**Kick-off: wall key cabinet with a code lock**

Small offices, workshops and letting agents keep shared keys in drawers, and lose them. They need a wall key cabinet with hooks that staff open with a code: no key of its own, no battery. It is there to deter casual access, not burglars. Plan for 100,000 a year.

**Keys**
- 30 places, because our number stickers come in sheets of 1 to 30. A sticker is 13 x 9 mm.
- The usual key blank has a head 22 mm wide. A set hangs about 70 mm long, weighs up to 50 g and has a split ring up to 3 mm thick.
- Numbers stay readable with the keys in place.
- Any one hook takes a 20 N pull downwards.

**Where it hangs**
- Indoors, on two 4 mm wall screws, level and 80 mm apart, which are already in place.
- The shelf and worktop at these key points leave 210 mm of clear height.
- At most 190 mm wide and 105 mm deep, including everything that sticks out.
- At most 1.5 kg empty.

**Use**
- The door opens at least 150 degrees on the wall.
- Anything that must be moved aside to reach a key needs no more than 15 N, and otherwise stays put.
- The shut door has no more than 1.5 mm of play at its opening edge.
- 20 openings a day for five years.

**Lock**
- At least 500 codes. The user can change the code without tools, but only with the door open.
- With the right code it turns with less than 0.5 N m.
- With a wrong code it withstands 3 N m from a hand.
- A 100 N pull on the locked door does not open it.

Processes and suppliers are open.

The designer's answer:

**What the brief comes down to**

Thirty sets weigh 1.5 kg, or 15 N, which is little. The hard parts are finding 30 readable places in 210 mm of height, and a lock that stands 3 N m on its knob. The load cases are 20 N on one hook, 3 N m on the knob at a wrong code, and 100 N on the locked door.

**Design decisions**

1. **Thirty places: a swinging leaf.** A 70 mm set must end above the label below it, and a label reaches about 33 mm above its hook's seat. Rows therefore stand some 103 mm apart, and only two fit. At 190 mm of width and 24 mm pitch, seven hooks fit across. The back wall alone gives 14 places, and back and door together give 28, still short. A leaf between them, with hooks on both faces, lets me use five across: ten places in the body, ten in the door and ten on the leaf. That is six identical strips, and a cabinet only 160 mm wide.

2. **Two drawn shells.** The body is 46 mm deep and the door 29 mm, both 160 x 200 mm in 0.76 mm DC01. Folded boxes would need their corners welded and dressed; at 100,000 a year, drawing the shells whole is the better route. The 20 mm corners leave 120 mm of straight top edge for a 119 mm strip. The body's rim is necked to enter the door by 4 mm, which covers the joint.

3. **Hooks cut from their own strip.** Each hook is 5.2 mm wide at the root and bent out of the 0.76 mm strip. Its throat is about 3.4 mm at the bottom, for the 3 mm ring. With 20 N acting 2 mm from the sheet's middle, 20 x 2 / (5.2 x 0.76² / 6) = 80 MPa, which mild sheet carries. Separate wire hooks would mean 30 more pieces to fix. Above each hook a pad sunk by 0.6 mm takes the sticker.

4. **Hinges.** A door axis inside the side wall would make the shells collide early. I put it 2 mm outside the wall, in the rim's plane. At 180 degrees the knob's tip would stand 47.3 mm behind the axis, but the wall is at 46 mm, so the knob touches at about 179 degrees. The leaf's axis lies inside the body, and the leaf opens 92 degrees, until it meets the door hinge. Both hinges are curled knuckles on 2.4 mm wire.

5. **Holding the leaf.** A magnet would need a holder too, two pieces where a spring strip is one. A stainless strip, 14 x 0.46 mm, has a valley between two humps. The leaf's edge sits in the valley and keeps the strip bent by 0.5 mm. A thumb tab releases it.

6. **Three dials and a blocked rod.** Two dials give 100 codes and three give 1,000. The dials act through a rod: a V notch in the spindle must push it back before the knob can turn. Ribs on the rod meet a collar in each code sleeve, and pass only through gates that line up at the right digit.
   - At 3 N m and an effective lever of about 7.2 mm, the rod sees 3,000 / 7.2 = 420 N. On an estimated 3.6 mm² of rib at the worst digit, that is 117 MPa in zinc.
   - The spring is 0.7 mm wire, 9.4 mm outside, with 3.5 coils: about 1.03 N/mm, compressed 2.3 mm, so 2.4 N. It returns the rod into one notch for open and one for shut.

7. **Changing the code.** A slider shifts all three sleeves 2.3 mm out of their dials, and parks behind a step in the cover. The dials then turn freely to a new code. Its pip is on the lock's back, out of reach when the door is shut.

8. **Drawing the door shut.** The cam turns 90 degrees and passes 7.4 mm behind a strike on the side wall. The strike leans 5 degrees, so the rising cam pulls the door in and leaves 0.4 mm of play.

**Making it**

- *Shells:* blanked, drawn, trimmed and pierced. The openings come after the draw, which would distort them.
- *Strips, leaf, hinge wings, strike, edge plate, cam, cover:* progressive dies. Each keeps one thickness. Hinge wings are S235 and the cam is S355.
- *Catch:* stamped from hard 301 strip with its bends across the grain, and with wide radii.
- *Detent comb and retainer:* hard spring strip, nickel plated and baked.
- *Lock housing, knob, rod, sleeves, dials, slider:* zinc die castings with draft, which the dials, the slider's arm and bore, and some short faces elsewhere don't have in the model yet. The housing needs three slides, and the knob is drilled and tapped. A laser marks the plated dials with numerals 3 mm high, one in each notch, with 0 at the tick.
- *Hinge pins:* straightened wire, cut and pointed. The lock spring is coiled with closed ends.
- *Bought:* M4 x 10 cam screw and a wide M4 washer.

**Putting it together**

1. Spot weld two strips, the catch and the strike into the body.
2. Weld two strips and the edge plate into the door.
3. Weld two strips to the leaf, pin it to its wing and dent the end knuckles over the wire. Weld the wing into the body.
4. Pin and dent the door hinge, then weld it to body and door with the door's knuckles resting on the body's.
5. Powder coat and bake. The lock waits until after the oven.
6. Thread spring, sleeves, dials and slider on the rod. Put the knob in the housing, lay in the pack, add comb and cover, and spread the studs.
7. Hook the lock into the door from outside, tilted 15 degrees, swing it in and drive in the retainer.
8. Fit cam, washer and screw.

**Check against the brief**

| Target | Verdict |
|---|---|
| 30 places, 13 x 9 stickers | Met: 30, with pads of 14.5 x 10 mm |
| 22 mm heads, 3 mm rings | Met: 24 mm pitch, 3.4 mm throat |
| Sets 70 mm long | Missed in part. The leaf and four places in the body's top row take them; the fifth hangs over the catch. The low rows have about 49 mm (body) and 41 mm (door) above the floor, so long keys rest on it. Three door places hang over the lock's back and suit short keys. Hanging the low rows free takes 18 mm more height in the body (70 - 49, less the 3 spare above its labels) and 28 in the door (70 - 41, less the 1 that its strip can rise before it meets the lock's retainer), and the shelf leaves 10. Question to the buyer: may 13 of the 30 places be for sets of up to about 40 mm, and may a set over the catch, whose edge is 19 mm below the seat, lean on it? |
| Readable numbers | Met. For 70 mm sets there are 73 mm from upper seat to lower pad in the body, and 81 in the door. The door's low strip sits 15 mm toward the hinge: at 12 mm the open cam's round tip would reach 1.25 mm over a corner of one sticker, and at 15 it clears that corner by 1.3 mm. The outermost hook is then 63 mm from the door's middle, so a 22 mm head reaches 74 and clears the hinge wing, at 78, by 4 mm |
| 20 N on a hook | Met by calculation: 80 MPa, where DC01 yields at 140 or more |
| Wall screws 80 mm apart | Met: plain 6 mm holes. The screws must come out and go back in through them, as their heads don't pass |
| 210 high, 190 wide, 105 deep | Met: 200, 164.5 over the knuckles, 93.3 over the knob |
| 1.5 kg | Met: about 1.2 kg (shells 0.7, leaf and strips 0.3, hinges and lock 0.2) |
| Door 150 degrees | Met: about 179 |
| Move aside with 15 N | To be tested; estimated 6 to 10 N. The catch makes the shut leaf stay put, but nothing holds the open one: it needs a detent or a stiffer hinge |
| Play 1.5 mm | Not shown yet: 0.4 at the strike + 0.2 knob float + 0.35 rim gap = 0.95 mm as drawn. The tolerances of welds, shells and hinge must be added up, and have 0.55 mm left |
| 20 openings a day, five years | To be tested. The comb's fingers are estimated at up to 0.95 of their fatigue limit, too near for an estimate: they must be longer, or preset by less than 8 degrees |
| 500 codes, changed without tools with the door open | Met: 1,000 |
| Under 0.5 N m | Met: about 4.3 N at full rod travel x 7.2 mm = 0.03 N m before friction, under 0.1 with it |
| 3 N m at a wrong code | To be tested; the ribs are estimated at 117 MPa |
| 100 N pull | To be tested. With the load at its tip the strike sees about 180 MPa, above the 140 at which DC01 may yield. It must first be made of S235, like the hinge wings, or of thicker strip |

**Weak spots still open**

- The zinc lock parts are not hardened, and pliers on the knob will beat them. The lock also relies on castings held to about ±0.05 mm.
- Off the wall, forcing the door past 188 degrees bends its hinge or the thin walls beside it. A knock of about 25 N on the open leaf bends its wing, which must be thicker than 0.76 mm unless the leaf gets a stop farther from its axis.
- A greased catch could let go just under 5 N; whether a loaded leaf needs a deeper valley has to be worked out.
- The comb's fingers rub over the dials' numerals; how long these stay readable is still to be tested.
- The door's 3 mm front edge is tight for a draw and needs an early tool trial.

I haven't changed anything for long sets in the model that follows. That holds up its release: the buyer's answer on short sets could alter both shells.

design.py (build123d, millimetres) builds the pieces and their assembly, and ends with product, the parts list, where each made piece names the folder of its shop programs. Its other words: bodies: what moves as one, the first standing still; joins: how the copies of a body hold; joints: a tree, each at 0 in the pose drawn; after: joints that move first; holds_by: the pair that keeps a setting, or hand, or load; stops: copies that meet at the end of a range; followers: pushed along until they touch; springs: their two ends; order: each copy with the way it comes from, and how far; show: about six seconds of the product at work; stands: false if it is held, hung or bolted down; mounted: what a wall, door or bench holds; bends: pressed aside as the other moves; limbs: a latch, tab or flap that bends as part of its piece; carries: the load of its use; yearly: how many are made in a year; spec: the ratings, loads, sizes and flows of such a product; turn: leaves its place by turning.

FILE: design.py
"""Wall key cabinet with 30 hooks, a swinging leaf and a three-dial cam lock."""
from functools import cache
from math import copysign, cos, radians, sin, sqrt, tan

from build123d import *


T, BEND_R = 0.76, 0.8
WIDTH, HEIGHT, CORNER_R = 160, 200, 20
BODY_DEPTH, DOOR_DEPTH, BODY_R, DOOR_R = 46, 29, 6.5, 3
LIP, LIP_PLAY, LIP_LEAN = 4, 0.7, 8  # the body's rim is necked to go inside the door, and leans in to lead it on
RIM_GAP = 0.35  # between the door's rim and the body's shoulder, so that they meet at the lock's side only
PANEL, PANEL_RISE, PANEL_SLOPE = (116, 158, 8), 1.5, 66
WALL_HOLE_D, WALL_HOLES = 6, [(-40, 2), (40, 2)]  # for 4 mm wall screws
BODY_NOTCH, DOOR_NOTCH = 4.5, 2.5
INSIDE = WIDTH / 2 - T
DOOR_SHUT, DOOR_OPEN, DOOR_MOST = -0.1, 133, 188
LEAF_SHUT, LEAF_OPEN, LEAF_MOST = -0.3, 67.5, 92

# Hook strip
STRIP_L, STRIP_H, BAND_RISE, HOOKS, HOOK_PITCH = 119, 46, 1.2, 5, 24
STRIP_LINE = [(0, T / 2), (22.3, T / 2), (24.3, T / 2 + BAND_RISE), (41.7, T / 2 + BAND_RISE), (43.7, T / 2), (STRIP_H, T / 2)]
PAD, PAD_Y, PAD_DEPTH = (14.5, 10, 1.5), 33, 0.6
HOOK_W, HOOK_TIP_W, HOOK_ROOT, HOOK_SHANK, HOOK_FLAT_TOP, HOOK_GAP = 5.2, 3, 2.1, 6.5, 19.5, 0.8
HOOK_LINE, HOOK_R = [(0, T / 2), (3.6, T / 2), (5, 4.5), (17.2, 5.4)], 1.2  # takes a split ring 3.2 thick
TOP_ROW, BODY_LOW_ROW, DOOR_LOW_ROW, DOOR_LOW_SHIFT = 51, -55, -63, -15  # the shift keeps the stickers clear of the open cam

# Hinges and leaf
PIN_D, PIN_PLAY, PIN_POINT, PIN_SHORT = 2.4, 0.15, 0.5, 3.8  # plain wire, which ends short of the hinge's ends
DENT_R, DENT_DEPTH, DENT_AT = 1, 0.7, 2.1  # a dent in each end knuckle shuts the wire in
CURL_R, CURL, KNUCKLE, END_PLAY = (PIN_D + PIN_PLAY) / 2, 285, 20, 0.1
DOOR_AXIS, DOOR_HINGE_L, DOOR_WING_T, DOOR_WING_W, DOOR_CRANK = (82, 0), 160, 1.21, 14, 40
LEAF_AXIS, LEAF_HINGE_L, LEAF_WING_W, LEAF_CRANK = (73.5, 17.5), 120, 20, 50
KNUCKLE_GAP = 3
LEAF_W, LEAF_H, LEAF_TOP, LEAF_R, LEAF_MARGIN = 132, 152, 79, 2, 1.6

# Catch, strike and edge plate: middle lines of their sections
CATCH_T, CATCH_W, CATCH_AT = 0.46, 14, (-50, 30)
CATCH_R = 1.85  # hard strip needs wide bends, which open the valley
# The shut leaf's edge lies in the bottom of the valley, and holds the catch bent aside by 0.5
CATCH_LINE = [(-20.5, CATCH_T / 2), (0, CATCH_T / 2), (3.6, 24.4), (8.2, 26.1), (8.2, 28.9), (4.9, 32.4), (9.6, 35.6), (20, 36.2)]
STRIKE_T, STRIKE_W, STRIKE_R, STRIKE_FACE = 1.21, 25, 3, 3.2
STRIKE_RAMP = 5  # degrees that its lower end leans out, so that the rising cam draws the door shut
STRIKE_LINE = [(-16, STRIKE_T / 2), (-5.8, STRIKE_T / 2), (-2.8, 2.5), *[(STRIKE_FACE - STRIKE_T / 2, z) for z in (2.5, 11.5)]]  # leg
PLATE_W, PLATE_SINK, PLATE_LEG, PLATE_LIP, PLATE_GAP = 16, 4.7, 12, 4, 0.6  # leg
PLATE_NOTCH, PLATE_NOTCH_AT, PLATE_WEB = 45, 5.5, 4.2
PLATE_LINE = [(T / 2, PLATE_LEG), (T / 2, T / 2), (PLATE_W - T / 2, T / 2), (PLATE_W - T / 2, PLATE_LIP)]
PLATE_RELIEF, PLATE_END_R = 2, CORNER_R - T - PLATE_GAP

# Lock: x from the knob toward the dials, y down, z inward from the door's face
LOCK_AT, CASE_X, CASE_W, CASE_R, CASE_DRAFT = 46.5, (-9, 46.4), 23, 2.5, 3
CASE_BACK, CASE_FRONT, OPENING_PLAY = 10.5, -7.8, 0.3
FLANGE_T, FLANGE_OVER, FLOOR = 2, 3, -6.2
LUG_W, LUG_T, SWING_IN = 19, 2.2, 15
SWING_ROOM = 0.6  # at the far end of the door's opening, where the lock's back swings through
GROOVE_L, GROOVE_DEPTH, GROOVE_Z = 11.5, 1.1, (0.5, 2.1)
CORE_DRAFT, SMALL_DRAFT, POCKET_W, TROUGH_W, WINDOW_W = 1.5, 1.3, 17.8, 10.1, 14.8
ROD_Z, RUN, DIAL_PLAY = -1, 0.15, 0.2
DIALS, DIAL_PITCH, FIRST_DIAL, DIAL_D, DIAL_W = 3, 7.3, 19.4, 16.6, 4
DIAL_X = [FIRST_DIAL + i * DIAL_PITCH for i in range(DIALS)]
DIGITS, NOTCH_DEPTH, NOTCH_ARC = 10, 1.4, 31  # each digit stands in a notch; the notches almost meet
SLEEVE_D, SLEEVE_BORE, COLLAR_L, GATE_PLAY = 9.7, 7.6, 2.6, 0.25
TOOTH_R, TOOTH_W, TOOTH_L, TEETH = 5.5, 1.2, 1.2, (90, 234, 306)  # pushed out of the dial, the teeth clear the trough
TOOTH_LEAD = 0.5  # nearly pointed, the teeth find their slots from anywhere in the gates' play
DIP_L, DIP_W, DIP_DEPTH = 0.4, 6, 0.8  # the floor dips beside each window, where the teeth sweep below it
SLEEVE_X = [x - DIAL_W / 2 for x in DIAL_X]
ROD_D, ROD_END, ROD_TRAVEL = 4.8, 42.6, 1.9
RIB_R, RIB_W, RIB_L, RIB_GAP, RIBS = 3.65, 2.6, 4, 0.3, (0, 90)  # two ribs to a sleeve, which pass at one digit only
HEAD_X, HEAD_T, VEE_APEX, VEE_FLOOR, NOSE_TIP, NOSE_H = 6.5, 2.2, 4.1, 4.4, 4.6, 6
SHOE_X, SHOE_W = 5.2, 2
SPRING_D, SPRING_WIRE, SPRING_COILS, SPRING_FREE = 9.4, 0.7, 3.5, 11
RESET, RESET_TURN, PIP_W, PIP_H = 2.3, 9, 3.2, 3.5  # the slider is pushed toward the knob, then swung up to park
SLIDER_HUB, SLIDER_NOSE, SLIDER_T, SHOULDERS, HEEL = 3.7, 1.7, 2, (-3.3, 4.5), 0.25
SLIDER_X = SLEEVE_X[-1] + DIAL_PITCH
SLIDER_END = SLIDER_X + SLIDER_NOSE + SLIDER_T
SPINDLE_D, SQUARE, KNOB_D, KNOB_T, GRIP = 12.3, 7, 20, 2.5, (5, 17.5, 8)
STOP_R, STOP_H, STOP_AT, STOP_ARC, KNOB_TURN = 8, 2, 62, 30, 90
THREAD_D, THREAD_DEPTH, TAP_DRILL, DRILL_DEPTH = 4, 11, 3.3, 20
SPRING_L = SLEEVE_X[0] - HEAD_X - HEAD_T

# Cover, comb, retainer and cam
COVER_T, COVER_R, COVER_X, COVER_W, COVER_H = 0.76, 0.4, (10.5, 43.6), 19, 2.5
COVER_LINE = [(s * (COVER_W - COVER_T) / 2, z) for s, z in ((-1, -COVER_H), (-1, -COVER_T / 2), (1, -COVER_T / 2), (1, -COVER_H))]
COVER_WINDOWS, WINDOW_Y = [(13.2, 2.6), *[(x, 3.6) for x in DIAL_X]], 6.2
CHANNEL_W, PARK_Y = 1.5, -3.65
STUD_D, STUD_HOLE, STUD_HEAD_D, STUD_HEAD_H, STUD_Y, STUD_PIT = 1.7, 1.85, 2.4, 0.4, 6.35, 0.7
STUDS = [*[(x + DIAL_PITCH / 2, STUD_Y) for x in DIAL_X[:2]], (38.2, -STUD_Y), (41, STUD_Y)]
SEAT = CASE_BACK - COVER_T
COMB_T, COMB_R, COMB_SPINE, FINGER_ROOT, FINGER_TIP = 0.18, 1.6, 4.9, 6.2, 2.4
COMB_X = (11.9, DIAL_X[-1] + FINGER_ROOT / 2)
COMB_FREE = 8  # degrees that the fingers are bent further than they sit
COMB_LINE = [(-6.5, -5), (-4.05, -5), (-2.8, -1.5), (4.5, COMB_T / 2), (8.1, COMB_T / 2)]
CLIP_T, CLIP_R, CLIP_W, CLIP_TAB_W, CLIP_RELIEF = 0.38, 2.3, 31.5, 16, 0.8
CLIP_GAP = CASE_W - 2 * GROOVE_DEPTH - RUN  # the prongs pinch the floors of the grooves
CLIP_LINE = [(-11, CLIP_T / 2), (-3, 1.45), (6.6, CLIP_T / 2)]
CLIP_TAB_LINE, CLIP_ROOT = [(1.7, 4.2), (1.7, 0.83), CLIP_LINE[-1]], 4.2
CAM_T, CAM_R, CAM_HUB_D, CAM_TIP_D, CAM_REACH = 2.28, 2.3, 15.5, 13, 28.6
KNOB_PLAY, DOOR_PLAY = 0.2, 0.4
CAM_Z = CASE_BACK + KNOB_PLAY
CAM_RISE = DOOR_DEPTH - STRIKE_FACE + STRIKE_T + CAM_TIP_D / 2 * tan(radians(STRIKE_RAMP)) + DOOR_PLAY - CAM_Z
CAM_LINE = [(-CAM_HUB_D / 2, CAM_T / 2), (11.5, CAM_T / 2), (14.5, CAM_RISE + CAM_T / 2), (CAM_REACH, CAM_RISE + CAM_T / 2)]
WASHER_D, WASHER_T, SCREW_L = 14, 0.8, 10

LOW, OUT = (Align.CENTER, Align.MIN), (Align.MIN, Align.CENTER)


def folded(line, t, r, width, curl=0):
    """Sheet of that width along x, bent along a middle line in y and z; a curl ends it in a knuckle."""
    with BuildPart() as sheet:
        with BuildSketch(Plane.YZ):
            with BuildLine():
                path = FilletPolyline(*line, radius=r + t / 2) if len(line) > 2 else Line(*line)
                if curl:
                    JernArc(line[-1], Vector(line[-1]) - Vector(line[-2]), CURL_R + t / 2, curl)
            trace(line_width=t)
        extrude(amount=width / 2, both=True)
    return sheet.part


def wing_line(width, t, height, crank):
    """A hinge wing up to its knuckle, whose axis lies at y = 0 and z = height."""
    a, r = radians(crank), CURL_R + t / 2
    y, z = r * sin(a), height - r * cos(a)
    return [(-width, t / 2), (y - (z - t / 2) / tan(a), t / 2), (y, z)]


DOOR_WING_LINE = wing_line(DOOR_WING_W, DOOR_WING_T, DOOR_AXIS[0] - INSIDE + DOOR_WING_T, DOOR_CRANK)
LEAF_WING_LINE = wing_line(LEAF_WING_W, T, INSIDE - LEAF_AXIS[0], LEAF_CRANK)
LEAF_LINE = [(-LEAF_W, T / 2), (0, T / 2)]


def knuckles(length, first):
    """Middles of every second knuckle along a hinge."""
    return [KNUCKLE * (i + 0.5) - length / 2 for i in range(first, length // KNUCKLE, 2)]


def slab(x0, x1, width, radius=0):
    """An oblong from x0 to x1, in the sketch being drawn."""
    with Locations(((x0 + x1) / 2, 0)):
        if radius:
            RectangleRounded(x1 - x0, width, radius)
        else:
            Rectangle(x1 - x0, width)


def shell_form(depth, radius, panel=False):
    """The outside of a shell as drawn."""
    with BuildPart() as form:
        with BuildSketch():
            RectangleRounded(WIDTH, HEIGHT, CORNER_R)
        extrude(amount=depth)
        fillet(form.edges().group_by(Axis.Z)[0], radius)
        if panel:
            with BuildSketch():
                RectangleRounded(*PANEL)
            extrude(amount=PANEL_RISE, taper=PANEL_SLOPE, mode=Mode.SUBTRACT)
    return form.part


def make_body(necked=True, lip=LIP):
    step, shoulder, rim = T + LIP_PLAY, BODY_DEPTH - T - RIM_GAP, BODY_DEPTH + lip
    with BuildPart() as body:
        add(shell_form(shoulder if necked else rim, BODY_R, panel=True))
        if necked:
            extrude(body.faces().sort_by(Axis.Z)[-1], step, taper=45)
            extrude(body.faces().sort_by(Axis.Z)[-1], rim - shoulder - step, taper=LIP_LEAN)
            for z, radius in ((shoulder, 1.2), (shoulder + step, 0.5)):
                fillet(body.edges().filter_by_position(Axis.Z, z - 0.01, z + 0.01), radius)
        offset(amount=-T, openings=body.faces().sort_by(Axis.Z)[-1], kind=Kind.INTERSECTION)
        with Locations((WIDTH / 2, 0, rim)):
            Box(10, DOOR_HINGE_L + 1, 2 * (BODY_NOTCH + lip), mode=Mode.SUBTRACT)
        with Locations(*WALL_HOLES):
            Hole(WALL_HOLE_D / 2)
    return body.part


def lock_opening():
    with BuildSketch() as opening:
        slab(LOCK_AT - CASE_X[1] - SWING_ROOM, LOCK_AT - CASE_X[0] + RUN, CASE_W + 2 * OPENING_PLAY, CASE_R - 1)
    return opening.sketch


def make_door():
    with BuildPart() as door:
        add(shell_form(DOOR_DEPTH, DOOR_R))
        offset(amount=-T, openings=door.faces().sort_by(Axis.Z)[-1])
        with Locations((-WIDTH / 2, 0, DOOR_DEPTH)):
            Box(10, DOOR_HINGE_L + 1, 2 * DOOR_NOTCH, mode=Mode.SUBTRACT)
        extrude(lock_opening(), T, mode=Mode.SUBTRACT)
    return door.part


def hook_outline(top, gap=0):
    """A hook from its root to its round tip at top, or the slot that leaves a gap round it."""
    r, half = HOOK_TIP_W / 2 + gap, HOOK_W / 2 + gap
    shank, centre = HOOK_SHANK + top - HOOK_LINE[-1][0], top - HOOK_TIP_W / 2
    with BuildSketch() as outline:
        with BuildLine():
            Polyline((r, centre), (half, shank), (half, HOOK_ROOT), (-half, HOOK_ROOT), (-half, shank), (-r, centre))
            ThreePointArc((-r, centre), (0, centre + r), (r, centre))
        make_face()
    return outline.sketch


def make_hook_strip():
    with BuildPart() as hook:
        add(folded(HOOK_LINE, T, HOOK_R, HOOK_W))
        extrude(hook_outline(HOOK_LINE[-1][0]), 10, dir=(0, 0, 1), mode=Mode.INTERSECT)
    with BuildPart() as pad:
        with BuildSketch(Plane.XY.offset(-PAD_DEPTH)):
            RectangleRounded(*PAD)
        extrude(amount=PAD_DEPTH, taper=-45)
    slot = hook_outline(HOOK_FLAT_TOP, HOOK_GAP)
    with BuildPart() as strip:
        add(folded(STRIP_LINE, T, BEND_R, STRIP_L))
        with BuildSketch():
            with GridLocations(HOOK_PITCH, 0, HOOKS, 1):
                add(slot)
        extrude(amount=T, mode=Mode.SUBTRACT)
        with GridLocations(HOOK_PITCH, 0, HOOKS, 1):
            add(hook.part)
            with Locations((0, PAD_Y, BAND_RISE)):
                add(pad.part)
            with Locations((0, PAD_Y, BAND_RISE + T)):
                add(pad.part, mode=Mode.SUBTRACT)
    return strip.part


def hinged_plate(line, t, ends, radius, middles, dented=True):
    """A flat plate with a knuckle at each of the middles; the end one is dented once the wire is in."""
    knuckle = folded([(-KNUCKLE_GAP - 1, t / 2), *line[1:]], t, t, KNUCKLE - 2 * END_PLAY, CURL)
    height = line[-1][1] + sqrt((CURL_R + t / 2) ** 2 - line[-1][0] ** 2)
    end = max(middles, key=abs)
    x = end + copysign(KNUCKLE / 2 - DENT_AT, end)
    punch = (x, 0, height + CURL_R + t + DENT_R - DENT_DEPTH)
    with BuildPart() as bulge:
        with Locations(punch):
            Sphere(DENT_R + 0.9 * t, rotation=(90, 0, 90))
        with Locations((x, 0, height)):
            Cylinder(CURL_R + t / 2, KNUCKLE, rotation=(0, 90, 0), mode=Mode.INTERSECT)
    with BuildPart() as plate:
        with BuildSketch() as blank:
            Polygon((ends[0], line[0][0]), (ends[1], line[0][0]), (ends[1], -KNUCKLE_GAP), (ends[0], -KNUCKLE_GAP), align=None)
            fillet(blank.vertices().group_by(Axis.Y)[0], radius)
        extrude(amount=t)
        with Locations(*[(middle, 0) for middle in middles]):
            add(knuckle)
        if dented:
            add(bulge.part)
            with Locations(punch):
                Sphere(DENT_R, rotation=(90, 0, 90), mode=Mode.SUBTRACT)
    return plate.part


DOOR_WING = (DOOR_WING_LINE, DOOR_WING_T, (END_PLAY - DOOR_HINGE_L / 2, DOOR_HINGE_L / 2 - END_PLAY), 1, knuckles(DOOR_HINGE_L, 0))
LEAF_WING = (LEAF_WING_LINE, T, (END_PLAY - LEAF_HINGE_L / 2, LEAF_HINGE_L / 2 - END_PLAY), 1, knuckles(LEAF_HINGE_L, 1))
LEAF = (LEAF_LINE, T, (LEAF_HINGE_L / 2 - LEAF_H, LEAF_HINGE_L / 2 - END_PLAY), LEAF_R, knuckles(LEAF_HINGE_L, 1))


def make_door_wing():
    return hinged_plate(*DOOR_WING)


def make_leaf_wing():
    return hinged_plate(*LEAF_WING)


def make_leaf():
    return hinged_plate(*LEAF)


def hinge_pin(hinge_length):
    with BuildPart() as pin:
        Cylinder(PIN_D / 2, hinge_length - 2 * PIN_SHORT)
        chamfer(pin.edges().filter_by(GeomType.CIRCLE), PIN_POINT)
    return pin.part


def make_door_pin():
    return hinge_pin(DOOR_HINGE_L)


def make_leaf_pin():
    return hinge_pin(LEAF_HINGE_L)


def make_catch():
    with BuildPart() as catch:
        add(folded(CATCH_LINE, CATCH_T, CATCH_R, CATCH_W))
        ends = catch.edges().filter_by(GeomType.LINE).filter_by(lambda e: abs(e.length - CATCH_T) < 0.01).sort_by(Axis.Y)
        fillet(ends[:2] + ends[-2:], 1.5)
    return catch.part


def make_strike():
    with BuildPart() as strike:
        add(folded(STRIKE_LINE, STRIKE_T, BEND_R, STRIKE_W))
        fillet(strike.edges().filter_by(Axis.Y).group_by(Axis.Z)[-1], STRIKE_R)
        fillet(strike.edges().filter_by(Axis.Z).group_by(Axis.Y)[0], STRIKE_R)
    return strike.part


def make_edge_plate():
    straight = HEIGHT - 2 * CORNER_R
    with BuildPart() as plate:
        add(folded(PLATE_LINE, T, BEND_R, HEIGHT))
        with BuildSketch():
            with Locations((0, PLATE_GAP)):
                RectangleRounded(straight + 2 * PLATE_END_R, 3 * CORNER_R, PLATE_END_R, align=LOW)
            Rectangle(HEIGHT, PLATE_RELIEF, align=LOW, mode=Mode.SUBTRACT)
            Rectangle(straight, PLATE_RELIEF, align=LOW)
            with Locations((PLATE_NOTCH_AT, PLATE_WEB)):
                RectangleRounded(PLATE_NOTCH, PLATE_W, 0.5, align=LOW, mode=Mode.SUBTRACT)
        extrude(amount=PLATE_LEG, mode=Mode.INTERSECT)
    return plate.part


@cache
def spindle_bore():
    with BuildPart() as bore:
        with BuildSketch(Plane.XY.offset(CASE_FRONT)):
            Circle(SPINDLE_D / 2 + RUN)
        extrude(amount=CASE_BACK - CASE_FRONT, taper=SMALL_DRAFT)
    return bore.part


def sector(radius, start, arc):
    with BuildSketch() as shape:
        with BuildLine():
            rim = CenterArc((0, 0), radius, start, arc)
            Polyline(rim @ 1, (0, 0), rim @ 0)
        make_face()
    return shape.sketch


@cache
def lock_pockets():
    """The trough for the rod, the rooms beside it for the dials, their windows, and a slot for the rod's tail."""
    half = DIAL_W / 2 + DIAL_PLAY
    rooms = [(HEAD_X + HEAD_T + RESET, DIAL_X[0] - DIAL_PITCH + half), *[(x - half, x + half) for x in DIAL_X]]
    with BuildPart() as pockets:
        with BuildSketch(Plane.XY.offset(FLOOR)) as plan:
            for x0, x1 in rooms:
                slab(x0, x1, POCKET_W)
            slab(VEE_APEX, SLIDER_END + RUN, TROUGH_W)
            chamfer(plan.vertices(), 0.4)
        draft(extrude(amount=CASE_BACK - FLOOR).faces().filter_by(Plane.XY, reverse=True), Plane.XY.offset(FLOOR), -CORE_DRAFT)
        chamfer(pockets.edges().group_by(Axis.Z)[0], 0.25)
        with BuildSketch(Plane.XY.offset(CASE_FRONT)):
            for x in DIAL_X:
                slab(x - DIAL_W / 2 - RUN, x + DIAL_W / 2 + RUN, WINDOW_W)
        extrude(amount=FLOOR - CASE_FRONT + 1)
        with BuildSketch(Plane.XY.offset(FLOOR - DIP_DEPTH)):
            for x in SLEEVE_X:
                slab(x - DIP_L, x, DIP_W)
        extrude(amount=DIP_DEPTH, taper=-45)
        with BuildSketch(Plane.XY.offset(ROD_Z - ROD_D / 2 - 2 * RUN)):
            slab(SLIDER_X, ROD_END + ROD_TRAVEL, ROD_D + 2 * RUN)
        extrude(amount=CASE_BACK - FLOOR, taper=-CORE_DRAFT)
    return pockets.part

def make_lock_housing(stud_tail=0):
    x0, x1 = CASE_X
    bore, pockets = spindle_bore(), lock_pockets()
    with BuildPart() as housing:
        with BuildSketch():
            slab(x0, x1, CASE_W, CASE_R)
        extrude(amount=CASE_BACK, taper=CASE_DRAFT)
        with BuildSketch():
            slab(x0 - FLANGE_OVER, x1 + FLANGE_OVER, CASE_W + 2 * FLANGE_OVER, CASE_R + 1)
        extrude(amount=-FLANGE_T)
        with BuildSketch(Plane.XY.offset(-FLANGE_T)):
            slab(x0 - 1.5, x1, CASE_W - 1, CASE_R + 1)
        extrude(amount=CASE_FRONT + FLANGE_T, taper=CASE_DRAFT)
        chamfer(housing.edges().group_by(Axis.Z)[0], 0.8)
        chamfer(housing.faces().filter_by(Plane.XY).sort_by(Axis.Z)[1].inner_wires()[0].edges(), 0.6)
        chamfer(housing.edges().group_by(Axis.Z)[-1], 0.4)
        # The lug hooks behind the door; the flange is relieved under it so that the lock can swing in.
        with Locations((x0 - FLANGE_OVER, 0, T + OPENING_PLAY)):
            Box(FLANGE_OVER + 1, LUG_W, LUG_T, align=(Align.MIN, Align.CENTER, Align.MIN))
        with BuildSketch(Plane.XZ):
            Polygon((x0, 0), (x0 - FLANGE_OVER, 0), (x0 - FLANGE_OVER, -FLANGE_OVER * tan(radians(SWING_IN))), align=None)
        extrude(amount=CASE_W, both=True, mode=Mode.SUBTRACT)
        with Locations(*[(x1, side * CASE_W / 2, sum(GROOVE_Z) / 2) for side in (-1, 1)]):
            Box(2 * GROOVE_L, 2 * GROOVE_DEPTH, GROOVE_Z[1] - GROOVE_Z[0], mode=Mode.SUBTRACT)
        add([bore, pockets], mode=Mode.SUBTRACT)
        with BuildSketch(Plane.XY.offset(CASE_FRONT)):
            add(sector(STOP_R + RUN, STOP_AT, KNOB_TURN + STOP_ARC))
        extrude(amount=STOP_H + RUN, mode=Mode.SUBTRACT)
        with BuildSketch(Plane.XY.offset(CASE_FRONT)):  # ticks that the code is read at
            with Locations((DIAL_X[1], 0)), GridLocations(DIALS * DIAL_PITCH + 3, 0, 2, 1):
                Rectangle(2.4, 0.8)
        extrude(amount=0.3, mode=Mode.SUBTRACT)
        # Seat for the cover, with a recess for the comb and shallow channels for the flanges
        with BuildSketch(Plane.XY.offset(SEAT)):
            slab(COVER_X[0] - RUN, COVER_X[1] + RUN, COVER_W + 2 * RUN)
        extrude(amount=COVER_H, mode=Mode.SUBTRACT)
        with BuildSketch(Plane.XY.offset(SEAT)):
            with Locations((COMB_X[0] - 2 * RUN, 0)):
                Rectangle(COMB_X[1] - COMB_X[0] + 4 * RUN, COVER_W / 2, align=Align.MIN)
        extrude(amount=-COMB_T, mode=Mode.SUBTRACT)
        with BuildSketch(Plane.XY.offset(SEAT)):
            slab(COVER_X[0] - RUN, COVER_X[1] + RUN, COVER_W + 2 * RUN)
            Rectangle(3 * CASE_X[1], COVER_W + 2 * RUN - 2 * CHANNEL_W, mode=Mode.SUBTRACT)
        extrude(amount=COVER_T - COVER_H - RUN, taper=CORE_DRAFT, mode=Mode.SUBTRACT)
        # Short studs, spread over the cover with a centre punch
        with BuildSketch(Plane.XY.offset(SEAT - COMB_T)):
            with Locations(*STUDS):
                Circle(STUD_D / 2)
        extrude(amount=COMB_T + COVER_T + stud_tail, taper=SMALL_DRAFT)
        if not stud_tail:
            with BuildSketch(Plane.XY.offset(CASE_BACK)):
                with Locations(*STUDS):
                    Circle(STUD_HEAD_D / 2)
            extrude(amount=STUD_HEAD_H)
            chamfer(housing.edges().group_by(Axis.Z)[-1], 0.2)
            with Locations(*[(x, y, CASE_BACK + STUD_HEAD_H - STUD_PIT / 2) for x, y in STUDS]):
                Cone(0.1, STUD_PIT, STUD_PIT, mode=Mode.SUBTRACT)
    return housing.part


def vee(tip, z, height):
    """A ridge of 90 degrees that points at the spindle's axis and leans with its draft, cut off at tip."""
    lean, back = tan(radians(SMALL_DRAFT)), HEAD_X + 1
    with BuildPart() as ridge:
        with BuildSketch(Plane((-(z - FLOOR) * lean, 0, z))):
            Polygon((tip, VEE_APEX - tip), (back, VEE_APEX - back), (back, back - VEE_APEX), (tip, tip - VEE_APEX), align=None)
        extrude(amount=height, dir=(-lean, 0, 1))
    return ridge.part


def make_knob(drilled=True):
    notch = vee(VEE_FLOOR, FLOOR, CAM_Z - FLOOR + 1)
    with BuildPart() as knob:
        with BuildSketch(Plane.XY.offset(CASE_FRONT)):
            Circle(KNOB_D / 2)
        extrude(amount=-KNOB_T)
        with BuildSketch(Plane.XY.offset(CASE_FRONT - KNOB_T)):
            SlotOverall(GRIP[1], GRIP[0], rotation=90)
        extrude(amount=-GRIP[2], taper=CASE_DRAFT)
        chamfer(knob.edges().group_by(Axis.Z)[0], 0.8)
        chamfer(knob.faces().filter_by(Plane.XY).sort_by(Axis.Z)[1].inner_wires()[0].edges(), 0.6)
        with BuildSketch(Plane.XY.offset(CASE_FRONT)):
            Circle(SPINDLE_D / 2)
        extrude(amount=CAM_Z - CASE_FRONT, taper=SMALL_DRAFT)
        with PolarLocations(0, 2, -KNOB_TURN, 2 * KNOB_TURN):  # one notch for open and one for shut
            add(notch, mode=Mode.SUBTRACT)
        with BuildSketch(Plane.XY.offset(CASE_FRONT)):
            add(sector(STOP_R, STOP_AT, STOP_ARC))
        extrude(amount=STOP_H - 0.4)
        with BuildSketch(Plane.XY.offset(CAM_Z)):
            RectangleRounded(SQUARE, SQUARE, 1)
        extrude(amount=CAM_T - 0.2)
        if drilled:
            with Locations(knob.faces().sort_by(Axis.Z)[-1]):
                Hole(THREAD_D / 2, THREAD_DEPTH)
                Hole(TAP_DRILL / 2, DRILL_DEPTH)
    return knob.part


def ribs(radius, width):
    """The rod's ribs seen from the end, or the gates that pass them."""
    with BuildSketch() as shape:
        with Locations(*[Rot(0, 0, angle) for angle in RIBS]):
            Rectangle(SLEEVE_D, width, align=OUT)
        Circle(radius, mode=Mode.INTERSECT)
    return shape.sketch


def make_rod():
    bottom, top, back = FLOOR + RUN - ROD_Z, CASE_BACK - ROD_Z, HEAD_X + HEAD_T
    nose = Pos(0, 0, -ROD_Z) * vee(NOSE_TIP, ROD_Z - NOSE_H / 2, NOSE_H)
    with BuildPart() as rod:
        with BuildSketch(Plane.XZ):  # head, which passes the knob's torque to the walls of the trough
            with Locations((HEAD_X + HEAD_T / 2, 0)):
                Rectangle(HEAD_T, -2 * bottom)
        extrude(amount=TROUGH_W / 2 - RUN, both=True, taper=SMALL_DRAFT)
        add(nose)
        with BuildSketch(Plane.XZ):  # shoe under the cam's hub, which takes a push on the dials
            Polygon((HEAD_X, 4), (back, 4), (back - 0.6, top), (SHOE_X, top), (SHOE_X, top - 1.5), (HEAD_X, top - 3), align=None)
        extrude(amount=SHOE_W / 2, both=True)
        with BuildSketch(*[Plane.YZ.offset(x - RIB_GAP) for x in SLEEVE_X]):  # ribs before each sleeve's collar
            add(ribs(RIB_R, RIB_W))
        extrude(amount=-RIB_L)
        with BuildSketch(Plane.YZ.offset(back - 1)):  # spigot for the spring
            Circle(SPRING_D / 2 - SPRING_WIRE - 0.2)
        extrude(amount=2.5)
        with BuildSketch(Plane.YZ.offset(back)):
            Circle(ROD_D / 2)
        extrude(amount=ROD_END - back)
        chamfer(rod.edges().sort_by(Axis.X)[-1], 0.3)
    return rod.part


def make_sleeve():
    gates = ribs(RIB_R + RUN, RIB_W + 2 * GATE_PLAY)
    with BuildPart() as sleeve:
        with BuildSketch():
            with Locations(*[Rot(0, 0, angle) for angle in TEETH]):
                Rectangle(TOOTH_R, TOOTH_W, align=OUT)
        extrude(amount=TOOTH_L)
        chamfer(sleeve.edges().group_by(Axis.Z)[-1].filter_by(lambda e: e.center().length > TOOTH_R / 2), TOOTH_LEAD)  # leads the teeth back into the dial
        with BuildSketch():
            Circle(SLEEVE_D / 2)
        extrude(amount=DIAL_PITCH, taper=SMALL_DRAFT)
        with BuildSketch():  # collar
            Circle(ROD_D / 2 + 0.1)
            add(gates)
        extrude(amount=COLLAR_L, mode=Mode.SUBTRACT)
        with BuildSketch(Plane.XY.offset(COLLAR_L)):  # room for the next sleeve's ribs, or for the slider's hub
            Circle(SLEEVE_BORE / 2 + 0.05)
        extrude(amount=DIAL_PITCH - COLLAR_L, taper=-2 * SMALL_DRAFT, mode=Mode.SUBTRACT)
    return sleeve.part


def make_dial():
    r, half = DIAL_D / 2, radians(NOTCH_ARC / 2)
    with BuildPart() as dial:
        with BuildSketch(Plane.XY.offset(DIAL_W / 2)):
            Circle(r)
            with PolarLocations(0, DIGITS, 90):
                Polygon((r - NOTCH_DEPTH, 0), (r * cos(half), -r * sin(half)), (2 * r, 0), (r * cos(half), r * sin(half)), align=None, mode=Mode.SUBTRACT)
            with Locations((0, NOTCH_DEPTH - r)):  # tick at nought
                Rectangle(0.6, 0.6, mode=Mode.SUBTRACT)
            Circle(SLEEVE_D / 2 + 0.1, mode=Mode.SUBTRACT)
        extrude(amount=DIAL_W / 2, both=True)
        with BuildSketch():
            with PolarLocations(0, DIGITS, 90):
                Rectangle(TOOTH_R + 2 * RUN, TOOTH_W + 0.2, align=OUT)
        extrude(amount=TOOTH_L + 0.2, mode=Mode.SUBTRACT)
    return dial.part


def make_slider():
    boss = ROD_Z - FLOOR - RUN
    with BuildPart() as slider:
        with BuildSketch(Plane.XY.offset(SLIDER_NOSE)):  # arm, whose shoulders run under the cover, and pip
            Circle(SEAT - ROD_Z)
            with Locations((SHOULDERS[0], 0)):
                Rectangle(SHOULDERS[1] - SHOULDERS[0], DIAL_D, align=Align.MIN, mode=Mode.INTERSECT)
            RectangleRounded(PIP_W, CASE_BACK + PIP_H - ROD_Z, 0.8, align=LOW)
            Circle(boss)
        extrude(amount=SLIDER_T)
        chamfer(slider.edges().group_by(Axis.Z)[-1], 0.2)
        with BuildSketch(Plane.XY.offset(SLIDER_NOSE + SLIDER_T)):  # heel, which bears on the end wall level with the rod
            Rectangle(SLEEVE_D - 1, 3)
        extrude(amount=HEEL)
        with BuildSketch():  # nose
            Circle(boss)
        extrude(amount=SLIDER_NOSE)
        with BuildSketch():  # hub, which guides it on the rod and reaches into the last sleeve
            Circle(SLEEVE_BORE / 2 - RUN)
        extrude(amount=-SLIDER_HUB, taper=SMALL_DRAFT)
        Hole(ROD_D / 2 + 0.1)
    return slider.part


def make_spring():
    with BuildPart() as spring:
        with BuildSketch():
            Circle(SPRING_D / 2)
            Circle(SPRING_D / 2 - SPRING_WIRE, mode=Mode.SUBTRACT)
        extrude(amount=SPRING_L)
    return spring.part


def comb_outline(tip, knee, root, back):
    """A spine with a tapered finger for each dial."""
    side = [(FINGER_TIP / 2, tip), (FINGER_TIP / 2, knee), (FINGER_ROOT / 2, root), (FINGER_ROOT / 2, back)]
    with BuildSketch() as outline:
        with Locations((COMB_X[0], COMB_SPINE)):
            Rectangle(COMB_X[1] - COMB_X[0], back - COMB_SPINE, align=Align.MIN)
        with Locations(*[(x, 0) for x in DIAL_X]):
            Polygon(*side, *[(-x, y) for x, y in reversed(side)], align=None)
    return outline.sketch


def make_comb():
    outline = comb_outline(*[COMB_LINE[i][0] for i in (0, 2, 3, 4)])
    with BuildPart() as comb:
        add(folded(COMB_LINE, COMB_T, COMB_R, 3 * COMB_X[1]))
        extrude(outline, 10, both=True, mode=Mode.INTERSECT)
        with Locations(*STUDS[:2]):
            Hole(STUD_HOLE / 2)
    return comb.part


def pip_notch():
    """The stepped notch in the cover: the pip goes in along it, and parks behind the step."""
    x, half = SLIDER_END - SLIDER_T - RESET, PIP_W / 2 + DIAL_PLAY
    step, out = x + SLIDER_T + DIAL_PLAY, COVER_X[1] + 1
    with BuildSketch() as notch:
        Polygon((x, half), (x, PARK_Y), (step, PARK_Y), (step, -half), (out, -half), (out, half), align=None)
        fillet(notch.vertices(), 0.3)
    return notch.sketch


def make_lock_cover():
    notch = pip_notch()
    with BuildPart() as cover:
        add(Pos(sum(COVER_X) / 2) * folded(COVER_LINE, COVER_T, COVER_R, COVER_X[1] - COVER_X[0]))
        with BuildSketch():
            for x, width in COVER_WINDOWS:
                with Locations((x, WINDOW_Y)):
                    RectangleRounded(width, COVER_W, 0.3, align=LOW)
            add(notch)
            with Locations(*STUDS):
                Circle(STUD_HOLE / 2)
        extrude(amount=-COVER_H, mode=Mode.SUBTRACT)
    return cover.part


def make_retainer():
    tip, back = CLIP_LINE[0][0], CLIP_LINE[-1][0]
    with BuildPart() as retainer:
        add(folded(CLIP_LINE, CLIP_T, CLIP_R, CLIP_W))
        with BuildSketch(Plane.XY.offset(-1)):
            with Locations((0, tip)):
                RectangleRounded(CLIP_W, back - tip, 2, align=LOW)
            with Locations((0, RUN)):
                RectangleRounded(CLIP_GAP, CLIP_W, 1, align=(Align.CENTER, Align.MAX), mode=Mode.SUBTRACT)
            Rectangle(CLIP_TAB_W + 2 * CLIP_RELIEF, 2 * CLIP_ROOT, mode=Mode.SUBTRACT)
        extrude(amount=5, mode=Mode.INTERSECT)
        add(folded(CLIP_TAB_LINE, CLIP_T, CLIP_R, CLIP_TAB_W))
    return retainer.part


def make_cam():
    hub, tip, centre = CAM_HUB_D / 2, CAM_TIP_D / 2, CAM_REACH - CAM_TIP_D / 2
    with BuildPart() as cam:
        add(folded(CAM_LINE, CAM_T, CAM_R, CAM_HUB_D + 1))
        with BuildSketch():
            with BuildLine():
                ThreePointArc((-hub, 0), (0, -hub), (hub, 0))
                Line((hub, 0), (tip, centre))
                ThreePointArc((tip, centre), (0, CAM_REACH), (-tip, centre))
                Line((-tip, centre), (-hub, 0))
            make_face()
            RectangleRounded(SQUARE + RUN, SQUARE + RUN, 1, mode=Mode.SUBTRACT)
        extrude(amount=CAM_RISE + CAM_T, mode=Mode.INTERSECT)
    return cam.part


def make_washer():
    with BuildPart() as washer:
        with BuildSketch():
            Circle(WASHER_D / 2)
            Circle(4.5 / 2, mode=Mode.SUBTRACT)
        extrude(amount=WASHER_T)
    return washer.part


def make_screw():
    with BuildPart() as screw:
        with BuildSketch():
            Circle(4)
        extrude(amount=3.1)
        fillet(screw.edges().sort_by(Axis.Z)[-1], 1.7)
        with BuildSketch():
            Circle(THREAD_D / 2)
        extrude(amount=-SCREW_L)
        with BuildSketch(Plane.XY.offset(3.1)):
            Rectangle(4.2, 0.9)
            Rectangle(0.9, 4.2)
        extrude(amount=-1.8, mode=Mode.SUBTRACT)
    return screw.part


def frame(origin, x, z):
    return Plane(origin, x, z).location


def swung(axis, angle):
    return Pos(*axis) * Rot(0, 0, angle) * Pos(-axis[0], -axis[1])


def point(place, *p):
    return list((place * Pos(*p)).position)


def way(place, *v):
    return list((place * Pos(*v)).position - place.position)


MID, UP, DOWN = HEIGHT / 2, (0, 0, 1), (0, 0, -1)
LEAF_MID = MID + LEAF_TOP - LEAF_HINGE_L / 2
HUNG = MID - 2 * END_PLAY  # the door is welded on with its knuckles resting on the body's, so it has no drop
BODY = frame((0, BODY_DEPTH, MID), (1, 0, 0), (0, -1, 0))
BACK = BODY * Pos(0, 0, PANEL_RISE + T)
CATCH = BACK * Pos(*CATCH_AT) * Rot(0, 0, 90)
DOOR_SWING = swung(DOOR_AXIS, DOOR_OPEN)
DOOR = DOOR_SWING * frame((0, -DOOR_DEPTH, MID), (-1, 0, 0), (0, 1, 0))
PAGE = swung(LEAF_AXIS, LEAF_OPEN) * frame((LEAF_AXIS[0], LEAF_AXIS[1] - CURL_R - T, LEAF_MID), UP, (0, 1, 0))
PAGE_ROW = PAGE * Pos(LEAF_HINGE_L / 2 - END_PLAY - STRIP_H, STRIP_L / 2 - LEAF_W + LEAF_MARGIN) * Rot(0, 0, -90)
LOCK = DOOR * Pos(LOCK_AT, 0) * Rot(0, 0, 180)
ON_ROD = [LOCK * frame((x, 0, ROD_Z), (0, 1, 0), (1, 0, 0)) for x in (HEAD_X + HEAD_T, *SLEEVE_X, SLIDER_X)]

if __name__ == "__main__":
    strip, wing, dial, sleeve = make_hook_strip(), make_door_wing(), make_dial(), make_sleeve()
    assembly = Compound(children=[
        BODY * make_body(),  # Body-1
        DOOR * make_door(),  # Door-1
        PAGE * make_leaf(),  # Leaf-1
        *[BACK * Pos(0, row) * strip for row in (TOP_ROW, BODY_LOW_ROW)],  # Hook strip
        *[DOOR * Pos(x, row, T) * strip for x, row in ((0, TOP_ROW), (DOOR_LOW_SHIFT, DOOR_LOW_ROW))],  # Hook strip
        *[PAGE_ROW * side * strip for side in (Rot(0, 180, 0), Pos(0, 0, T))],  # Hook strip
        frame((INSIDE - DOOR_WING_T, 0, MID), UP, (1, 0, 0)) * wing,  # Door wing-1
        DOOR_SWING * frame((INSIDE - DOOR_WING_T, 0, HUNG), DOWN, (1, 0, 0)) * wing,  # Door wing-2
        Pos(*DOOR_AXIS, MID) * make_door_pin(),  # Door pin-1
        frame((INSIDE, LEAF_AXIS[1], LEAF_MID), DOWN, (-1, 0, 0)) * make_leaf_wing(),  # Leaf wing-1
        Pos(*LEAF_AXIS, LEAF_MID) * make_leaf_pin(),  # Leaf pin-1
        CATCH * make_catch(),  # Catch-1
        frame((-INSIDE, 0, MID), UP, (1, 0, 0)) * Rot(0, 0, -STRIKE_RAMP) * make_strike(),  # Strike-1
        DOOR * frame((INSIDE, 0, DOOR_DEPTH - PLATE_SINK), (0, -1, 0), DOWN) * make_edge_plate(),  # Edge plate-1
        LOCK * make_lock_housing(),  # Lock housing-1
        LOCK * make_knob(),  # Knob-1
        LOCK * Pos(0, 0, ROD_Z) * make_rod(),  # Rod-1
        ON_ROD[0] * make_spring(),  # Spring-1
        *[place * sleeve for place in ON_ROD[1:-1]],  # Sleeve
        *[place * dial for place in ON_ROD[1:-1]],  # Dial
        ON_ROD[-1] * make_slider(),  # Reset slider-1
        LOCK * Pos(0, 0, SEAT - COMB_T) * make_comb(),  # Detent comb-1
        LOCK * Pos(0, 0, CASE_BACK) * make_lock_cover(),  # Lock cover-1
        LOCK * Pos(CASE_X[1], 0, T) * Rot(0, 0, -90) * make_retainer(),  # Retainer-1
        LOCK * Pos(0, 0, CAM_Z) * make_cam(),  # Cam-1
        LOCK * Pos(0, 0, CAM_Z + CAM_T) * make_washer(),  # Washer-1
        LOCK * Pos(0, 0, CAM_Z + CAM_T + WASHER_T) * make_screw(),  # Cam screw-1
    ])

GREY = "#a4a9ac paint"
MADE = {
    **{name: ("steel DC01", GREY) for name in ("Body", "Door", "Leaf", "Hook strip", "Strike", "Edge plate")},
    **{name: ("mild steel S235", GREY) for name in ("Door wing", "Leaf wing")},  # quarter-hard cold-rolled strip
    "Catch": ("stainless spring steel 301", GREY),
    **{name: ("cold-heading steel C10C", "steel") for name in ("Door pin", "Leaf pin")},  # shut in their knuckles, they take no powder
    **{name: ("zinc", "zinc") for name in ("Rod", "Sleeve")},
    **{name: ("zinc", "nickel") for name in ("Knob", "Dial", "Reset slider")},
    "Cam": ("structural steel S355", "nickel"),  # half-hard cold-rolled strip
    "Lock cover": ("steel DC01", "nickel"),
    **{name: ("spring steel", "nickel") for name in ("Detent comb", "Retainer")},
    "Lock housing": ("zinc", "black paint"),
    "Spring": ("spring steel", "steel"),
}
PIECES = {name: {"folder": name.lower().replace(" ", "_"), "material": material, "finish": finish} for name, (material, finish) in MADE.items()}
for name in ("Detent comb", "Retainer"):
    PIECES[name]["flexible"] = True
for name in ("Door wing", "Leaf wing", "Leaf", "Lock housing"):
    PIECES[name]["set"] = True
PIECES["Knob"]["threads"] = [{"male": False, "d": THREAD_D, "pitch": 0.7, "from": [0, 0, CAM_Z + CAM_T - 0.2], "to": [0, 0, CAM_Z + CAM_T - 0.2 - THREAD_DEPTH]}]
PIECES["Washer"] = {"bought": "NF E 25-513 L wide washer for M4, 4.5 x 14 x 0.8", "material": "steel", "finish": "blackened steel", "grams": 0.9}
PIECES["Cam screw"] = {"bought": f"ISO7045 M4x{SCREW_L}", "finish": "blackened steel"}  # with a thread-locking patch

INWARD, ALONG = way(LOCK, 0, 0, 1), way(LOCK, 1, 0, 0)
OUTWARD, TO_KNOB = way(LOCK, 0, 0, -1), way(LOCK, -1, 0, 0)
ROD_AXIS, CODE = point(LOCK, 0, 0, ROD_Z), range(1, DIALS + 1)
DIGIT = 360 / DIGITS

product = {
    "name": "Key cabinet with combination lock",
    "yearly": 100000,
    "pieces": PIECES,

    "bodies": {
        "cabinet": ["Body-1"],
        "door": ["Door-1", "Hook strip-3", "Hook strip-4", "Door wing-2", "Edge plate-1", "Lock housing-1", "Lock cover-1", "Detent comb-1", "Retainer-1"],
        "leaf": ["Leaf-1", "Hook strip-5", "Hook strip-6"],
        "knob": ["Knob-1", "Cam-1", "Washer-1", "Cam screw-1"],
        "rod": ["Rod-1", "Spring-1"],
        "slider": ["Reset slider-1"],
        **{f"dial {i}": [f"Dial-{i}"] for i in CODE},
        **{f"sleeve {i}": [f"Sleeve-{i}"] for i in CODE},
    },
    "joins": [  # all welds are spot welds
        *[[copy, "Body-1", "weld"] for copy in ("Hook strip-1", "Hook strip-2", "Catch-1", "Strike-1", "Door wing-1", "Leaf wing-1")],
        *[[copy, "Door-1", "weld"] for copy in ("Hook strip-3", "Hook strip-4", "Edge plate-1", "Door wing-2")],
        *[[copy, "Leaf-1", "weld"] for copy in ("Hook strip-5", "Hook strip-6")],
        ["Door wing-1", "Door pin-1", "stake"],
        ["Leaf wing-1", "Leaf pin-1", "stake"],
        *[["Lock housing-1", copy, "stake"] for copy in ("Lock cover-1", "Detent comb-1")],
        ["Retainer-1", "Lock housing-1", "clamp"],
    ],
    "joints": [
        {"name": "door", "type": "hinge", "on": "cabinet", "moves": "door", "at": [*DOOR_AXIS, MID], "axis": UP,
         "range": [DOOR_SHUT - DOOR_OPEN, DOOR_MOST - DOOR_OPEN], "after": {"leaf": -LEAF_OPEN},
         "holds_by": "hand"},  # free when open; the cam behind the strike holds it shut
        {"name": "leaf", "type": "hinge", "on": "cabinet", "moves": "leaf", "at": [*LEAF_AXIS, LEAF_MID], "axis": UP,
         "range": [LEAF_SHUT - LEAF_OPEN, LEAF_MOST - LEAF_OPEN], "holds_by": ["catch", "Leaf-1"]},  # caught when shut and free when open
        {"name": "knob", "type": "hinge", "on": "door", "moves": "knob", "at": point(LOCK, 0, 0, 0), "axis": INWARD,
         "range": [0, KNOB_TURN], "holds_by": ["Rod-1", "Knob-1"]},
        {"name": "rod", "type": "slide", "on": "door", "moves": "rod", "at": ROD_AXIS, "axis": ALONG, "range": [0, ROD_TRAVEL]},
        {"name": "reset", "type": "turn-slide", "on": "door", "moves": "slider", "at": point(ON_ROD[-1], 0, 0, 0), "axis": TO_KNOB,
         "range": {"slide": [0, RESET], "turn": [-RESET_TURN, 0]}, "after": {"reset.slide": RESET},
         "holds_by": ["Reset slider-1", "Lock cover-1"]},
        *[{"name": f"dial {i}", "type": "hinge", "on": "door", "moves": f"dial {i}", "at": point(ON_ROD[i], 0, 0, 0), "axis": ALONG,
           "holds_by": ["Detent comb-1", f"Dial-{i}"]} for i in CODE],
        # Pushed in, a sleeve leaves its dial's teeth and is kept still by the rod's rib
        *[{"name": f"sleeve {i}", "type": "slide", "on": f"dial {i}", "moves": f"sleeve {i}", "at": point(ON_ROD[i], 0, 0, 0), "axis": TO_KNOB,
           "range": [0, RESET]} for i in CODE],
    ],
    "stops": [
        {"joint": "door", "at": DOOR_SHUT - DOOR_OPEN, "between": ["Door-1", "Body-1"]},
        {"joint": "door", "at": DOOR_MOST - DOOR_OPEN, "between": ["Door-1", "Body-1"]},  # mounted, the knob meets the wall first
        {"joint": "leaf", "at": LEAF_SHUT - LEAF_OPEN, "between": ["Hook strip-6", "catch"]},
        {"joint": "leaf", "at": LEAF_MOST - LEAF_OPEN, "between": ["Hook strip-5", "Door wing-1"]},
        *[{"joint": "knob", "at": end, "between": ["Knob-1", "Lock housing-1"]} for end in (0, KNOB_TURN)],
        {"joint": "reset.slide", "at": 0, "between": ["Reset slider-1", "Lock housing-1"]},
        {"joint": "reset.slide", "at": RESET, "between": ["Reset slider-1", "Lock cover-1"]},
        {"joint": "reset.turn", "at": -RESET_TURN, "between": ["Reset slider-1", "Lock cover-1"]},
    ],
    "followers": [
        {"joint": "catch", "between": ["catch", "Leaf-1"], "toward": -1},
        {"joint": "rod", "between": ["Rod-1", "Knob-1"], "toward": -1},
        {"joint": "sleeve 3", "between": ["Sleeve-3", "Reset slider-1"], "toward": -1},
        {"joint": "sleeve 2", "between": ["Sleeve-2", "Sleeve-3"], "toward": -1},
        {"joint": "sleeve 1", "between": ["Sleeve-1", "Sleeve-2"], "toward": -1},
    ],
    "springs": [{"copy": "Spring-1", "from": ["rod", point(ON_ROD[0], 0, 0, 0)], "to": ["sleeve 1", point(ON_ROD[1], 0, 0, 0)]}],
    "bends": [["Detent comb-1", f"Dial-{i}"] for i in CODE],
    "limbs": [{"name": "catch", "of": "Catch-1", "box": [[-CATCH_W, -1, 1.5], [CATCH_W, 22, 38]],
               "at": point(CATCH, 0, 0.2, 1.5), "axis": way(CATCH, -1, 0, 0), "range": [0, 15]}],
    "order": [
        {"put": ["Body-1"]},
        {"put": ["Hook strip-2", "Catch-1"], "from": [0, -1, 0], "travel": 60},
        {"put": ["Hook strip-1"], "path": [[0, -5, 0], [0, 0, -5], [0, -60, 0]]},
        {"put": ["Strike-1"], "path": [[3, 0, 0], [0, -25, 0]]},
        {"group": "door", "steps": [
            {"put": ["Door-1"]},
            {"put": ["Hook strip-3", "Hook strip-4", "Edge plate-1"], "from": INWARD, "travel": 35},
        ]},
        {"group": "leaf", "steps": [
            {"put": ["Leaf-1"]},
            {"put": ["Hook strip-5"], "from": way(PAGE, 0, 0, -1), "travel": 20},
            {"put": ["Hook strip-6"], "from": way(PAGE, 0, 0, 1), "travel": 20},
            {"put": ["Leaf wing-1"], "from": [0, 1, 0], "travel": 20},
            {"put": ["Leaf pin-1"], "from": UP, "travel": LEAF_HINGE_L + 5},
        ]},
        {"group": "hinge", "steps": [
            {"put": ["Door wing-1"]},
            {"put": ["Door wing-2"], "from": [1, 0, 0], "travel": 20},
            {"put": ["Door pin-1"], "from": UP, "travel": DOOR_HINGE_L + 5},
        ]},
        {"put": ["@leaf"], "path": [[-6, 0, 0], [0, -60, 0]]},
        {"put": ["@hinge"], "from": [0, -1, 0], "travel": 20},
        {"put": ["@door"], "from": way(DOOR, -1, 0, -1), "travel": 40},
        # The welded cabinet is powder coated here; the lock is greased and goes in afterwards.
        # With its spring free, the code pack stays on the rod with its gates over the ribs; it is pinched by head and pip to go in.
        {"group": "code", "steps": [
            {"put": ["Rod-1"]},
            *[{"put": [copy], "from": ALONG, "travel": 40} for copy in ("Spring-1", *[f"{piece}-{i}" for i in CODE for piece in ("Sleeve", "Dial")], "Reset slider-1")],
        ]},
        {"group": "lock", "steps": [
            {"put": ["Lock housing-1"]},
            {"put": ["Knob-1"], "from": OUTWARD, "travel": 25},
            {"put": ["@code"], "from": INWARD, "travel": 25},
            {"put": ["Detent comb-1"], "from": INWARD, "travel": 10},
            {"put": ["Lock cover-1"], "from": INWARD, "travel": 10},
        ]},
        {"put": ["@lock"], "turn": {"at": point(LOCK, CASE_X[0], 0, 0), "axis": way(LOCK, 0, 1, 0), "angle": SWING_IN},
         "path": [way(LOCK * Rot(0, SWING_IN, 0), 8, 0, 0), way(LOCK, 0, 0, -30)]},
        {"put": ["Retainer-1"], "path": [way(LOCK, 14, 0, 0), way(LOCK, 0, 0, 35)]},
        *[{"put": [copy], "from": INWARD, "travel": 25} for copy in ("Cam-1", "Washer-1", "Cam screw-1")],
    ],
    "show": [
        {"move": {"leaf": 2 - LEAF_OPEN}, "seconds": 0.7},
        {"move": {"leaf": -LEAF_OPEN}, "seconds": 0.3},
        {"move": {"door": -DOOR_OPEN}, "seconds": 1},
        {"move": {"knob": KNOB_TURN}, "seconds": 0.6},
        {"move": {"dial 1": 3 * DIGIT, "dial 2": -4 * DIGIT, "dial 3": 5 * DIGIT}, "seconds": 0.7},
        {"move": {f"dial {i}": 0 for i in CODE}, "seconds": 0.7},
        {"move": {"knob": 0}, "seconds": 0.6},
        {"move": {"door": 0}, "seconds": 1},
        {"move": {"leaf": 0}, "seconds": 0.8},
    ],
    "carries": [{"on": [f"Hook strip-{i}" for i in range(1, 7)], "newtons": 15}],
    "spec": {"grams": 1150, "mates": [["Body-1", f"holes {WALL_HOLES[1][0] - WALL_HOLES[0][0]}"]],
             "loads": [{"joint": "knob", "newton_metres": 3}]},
    "stands": False,
    "mounted": ["Body-1"],
}
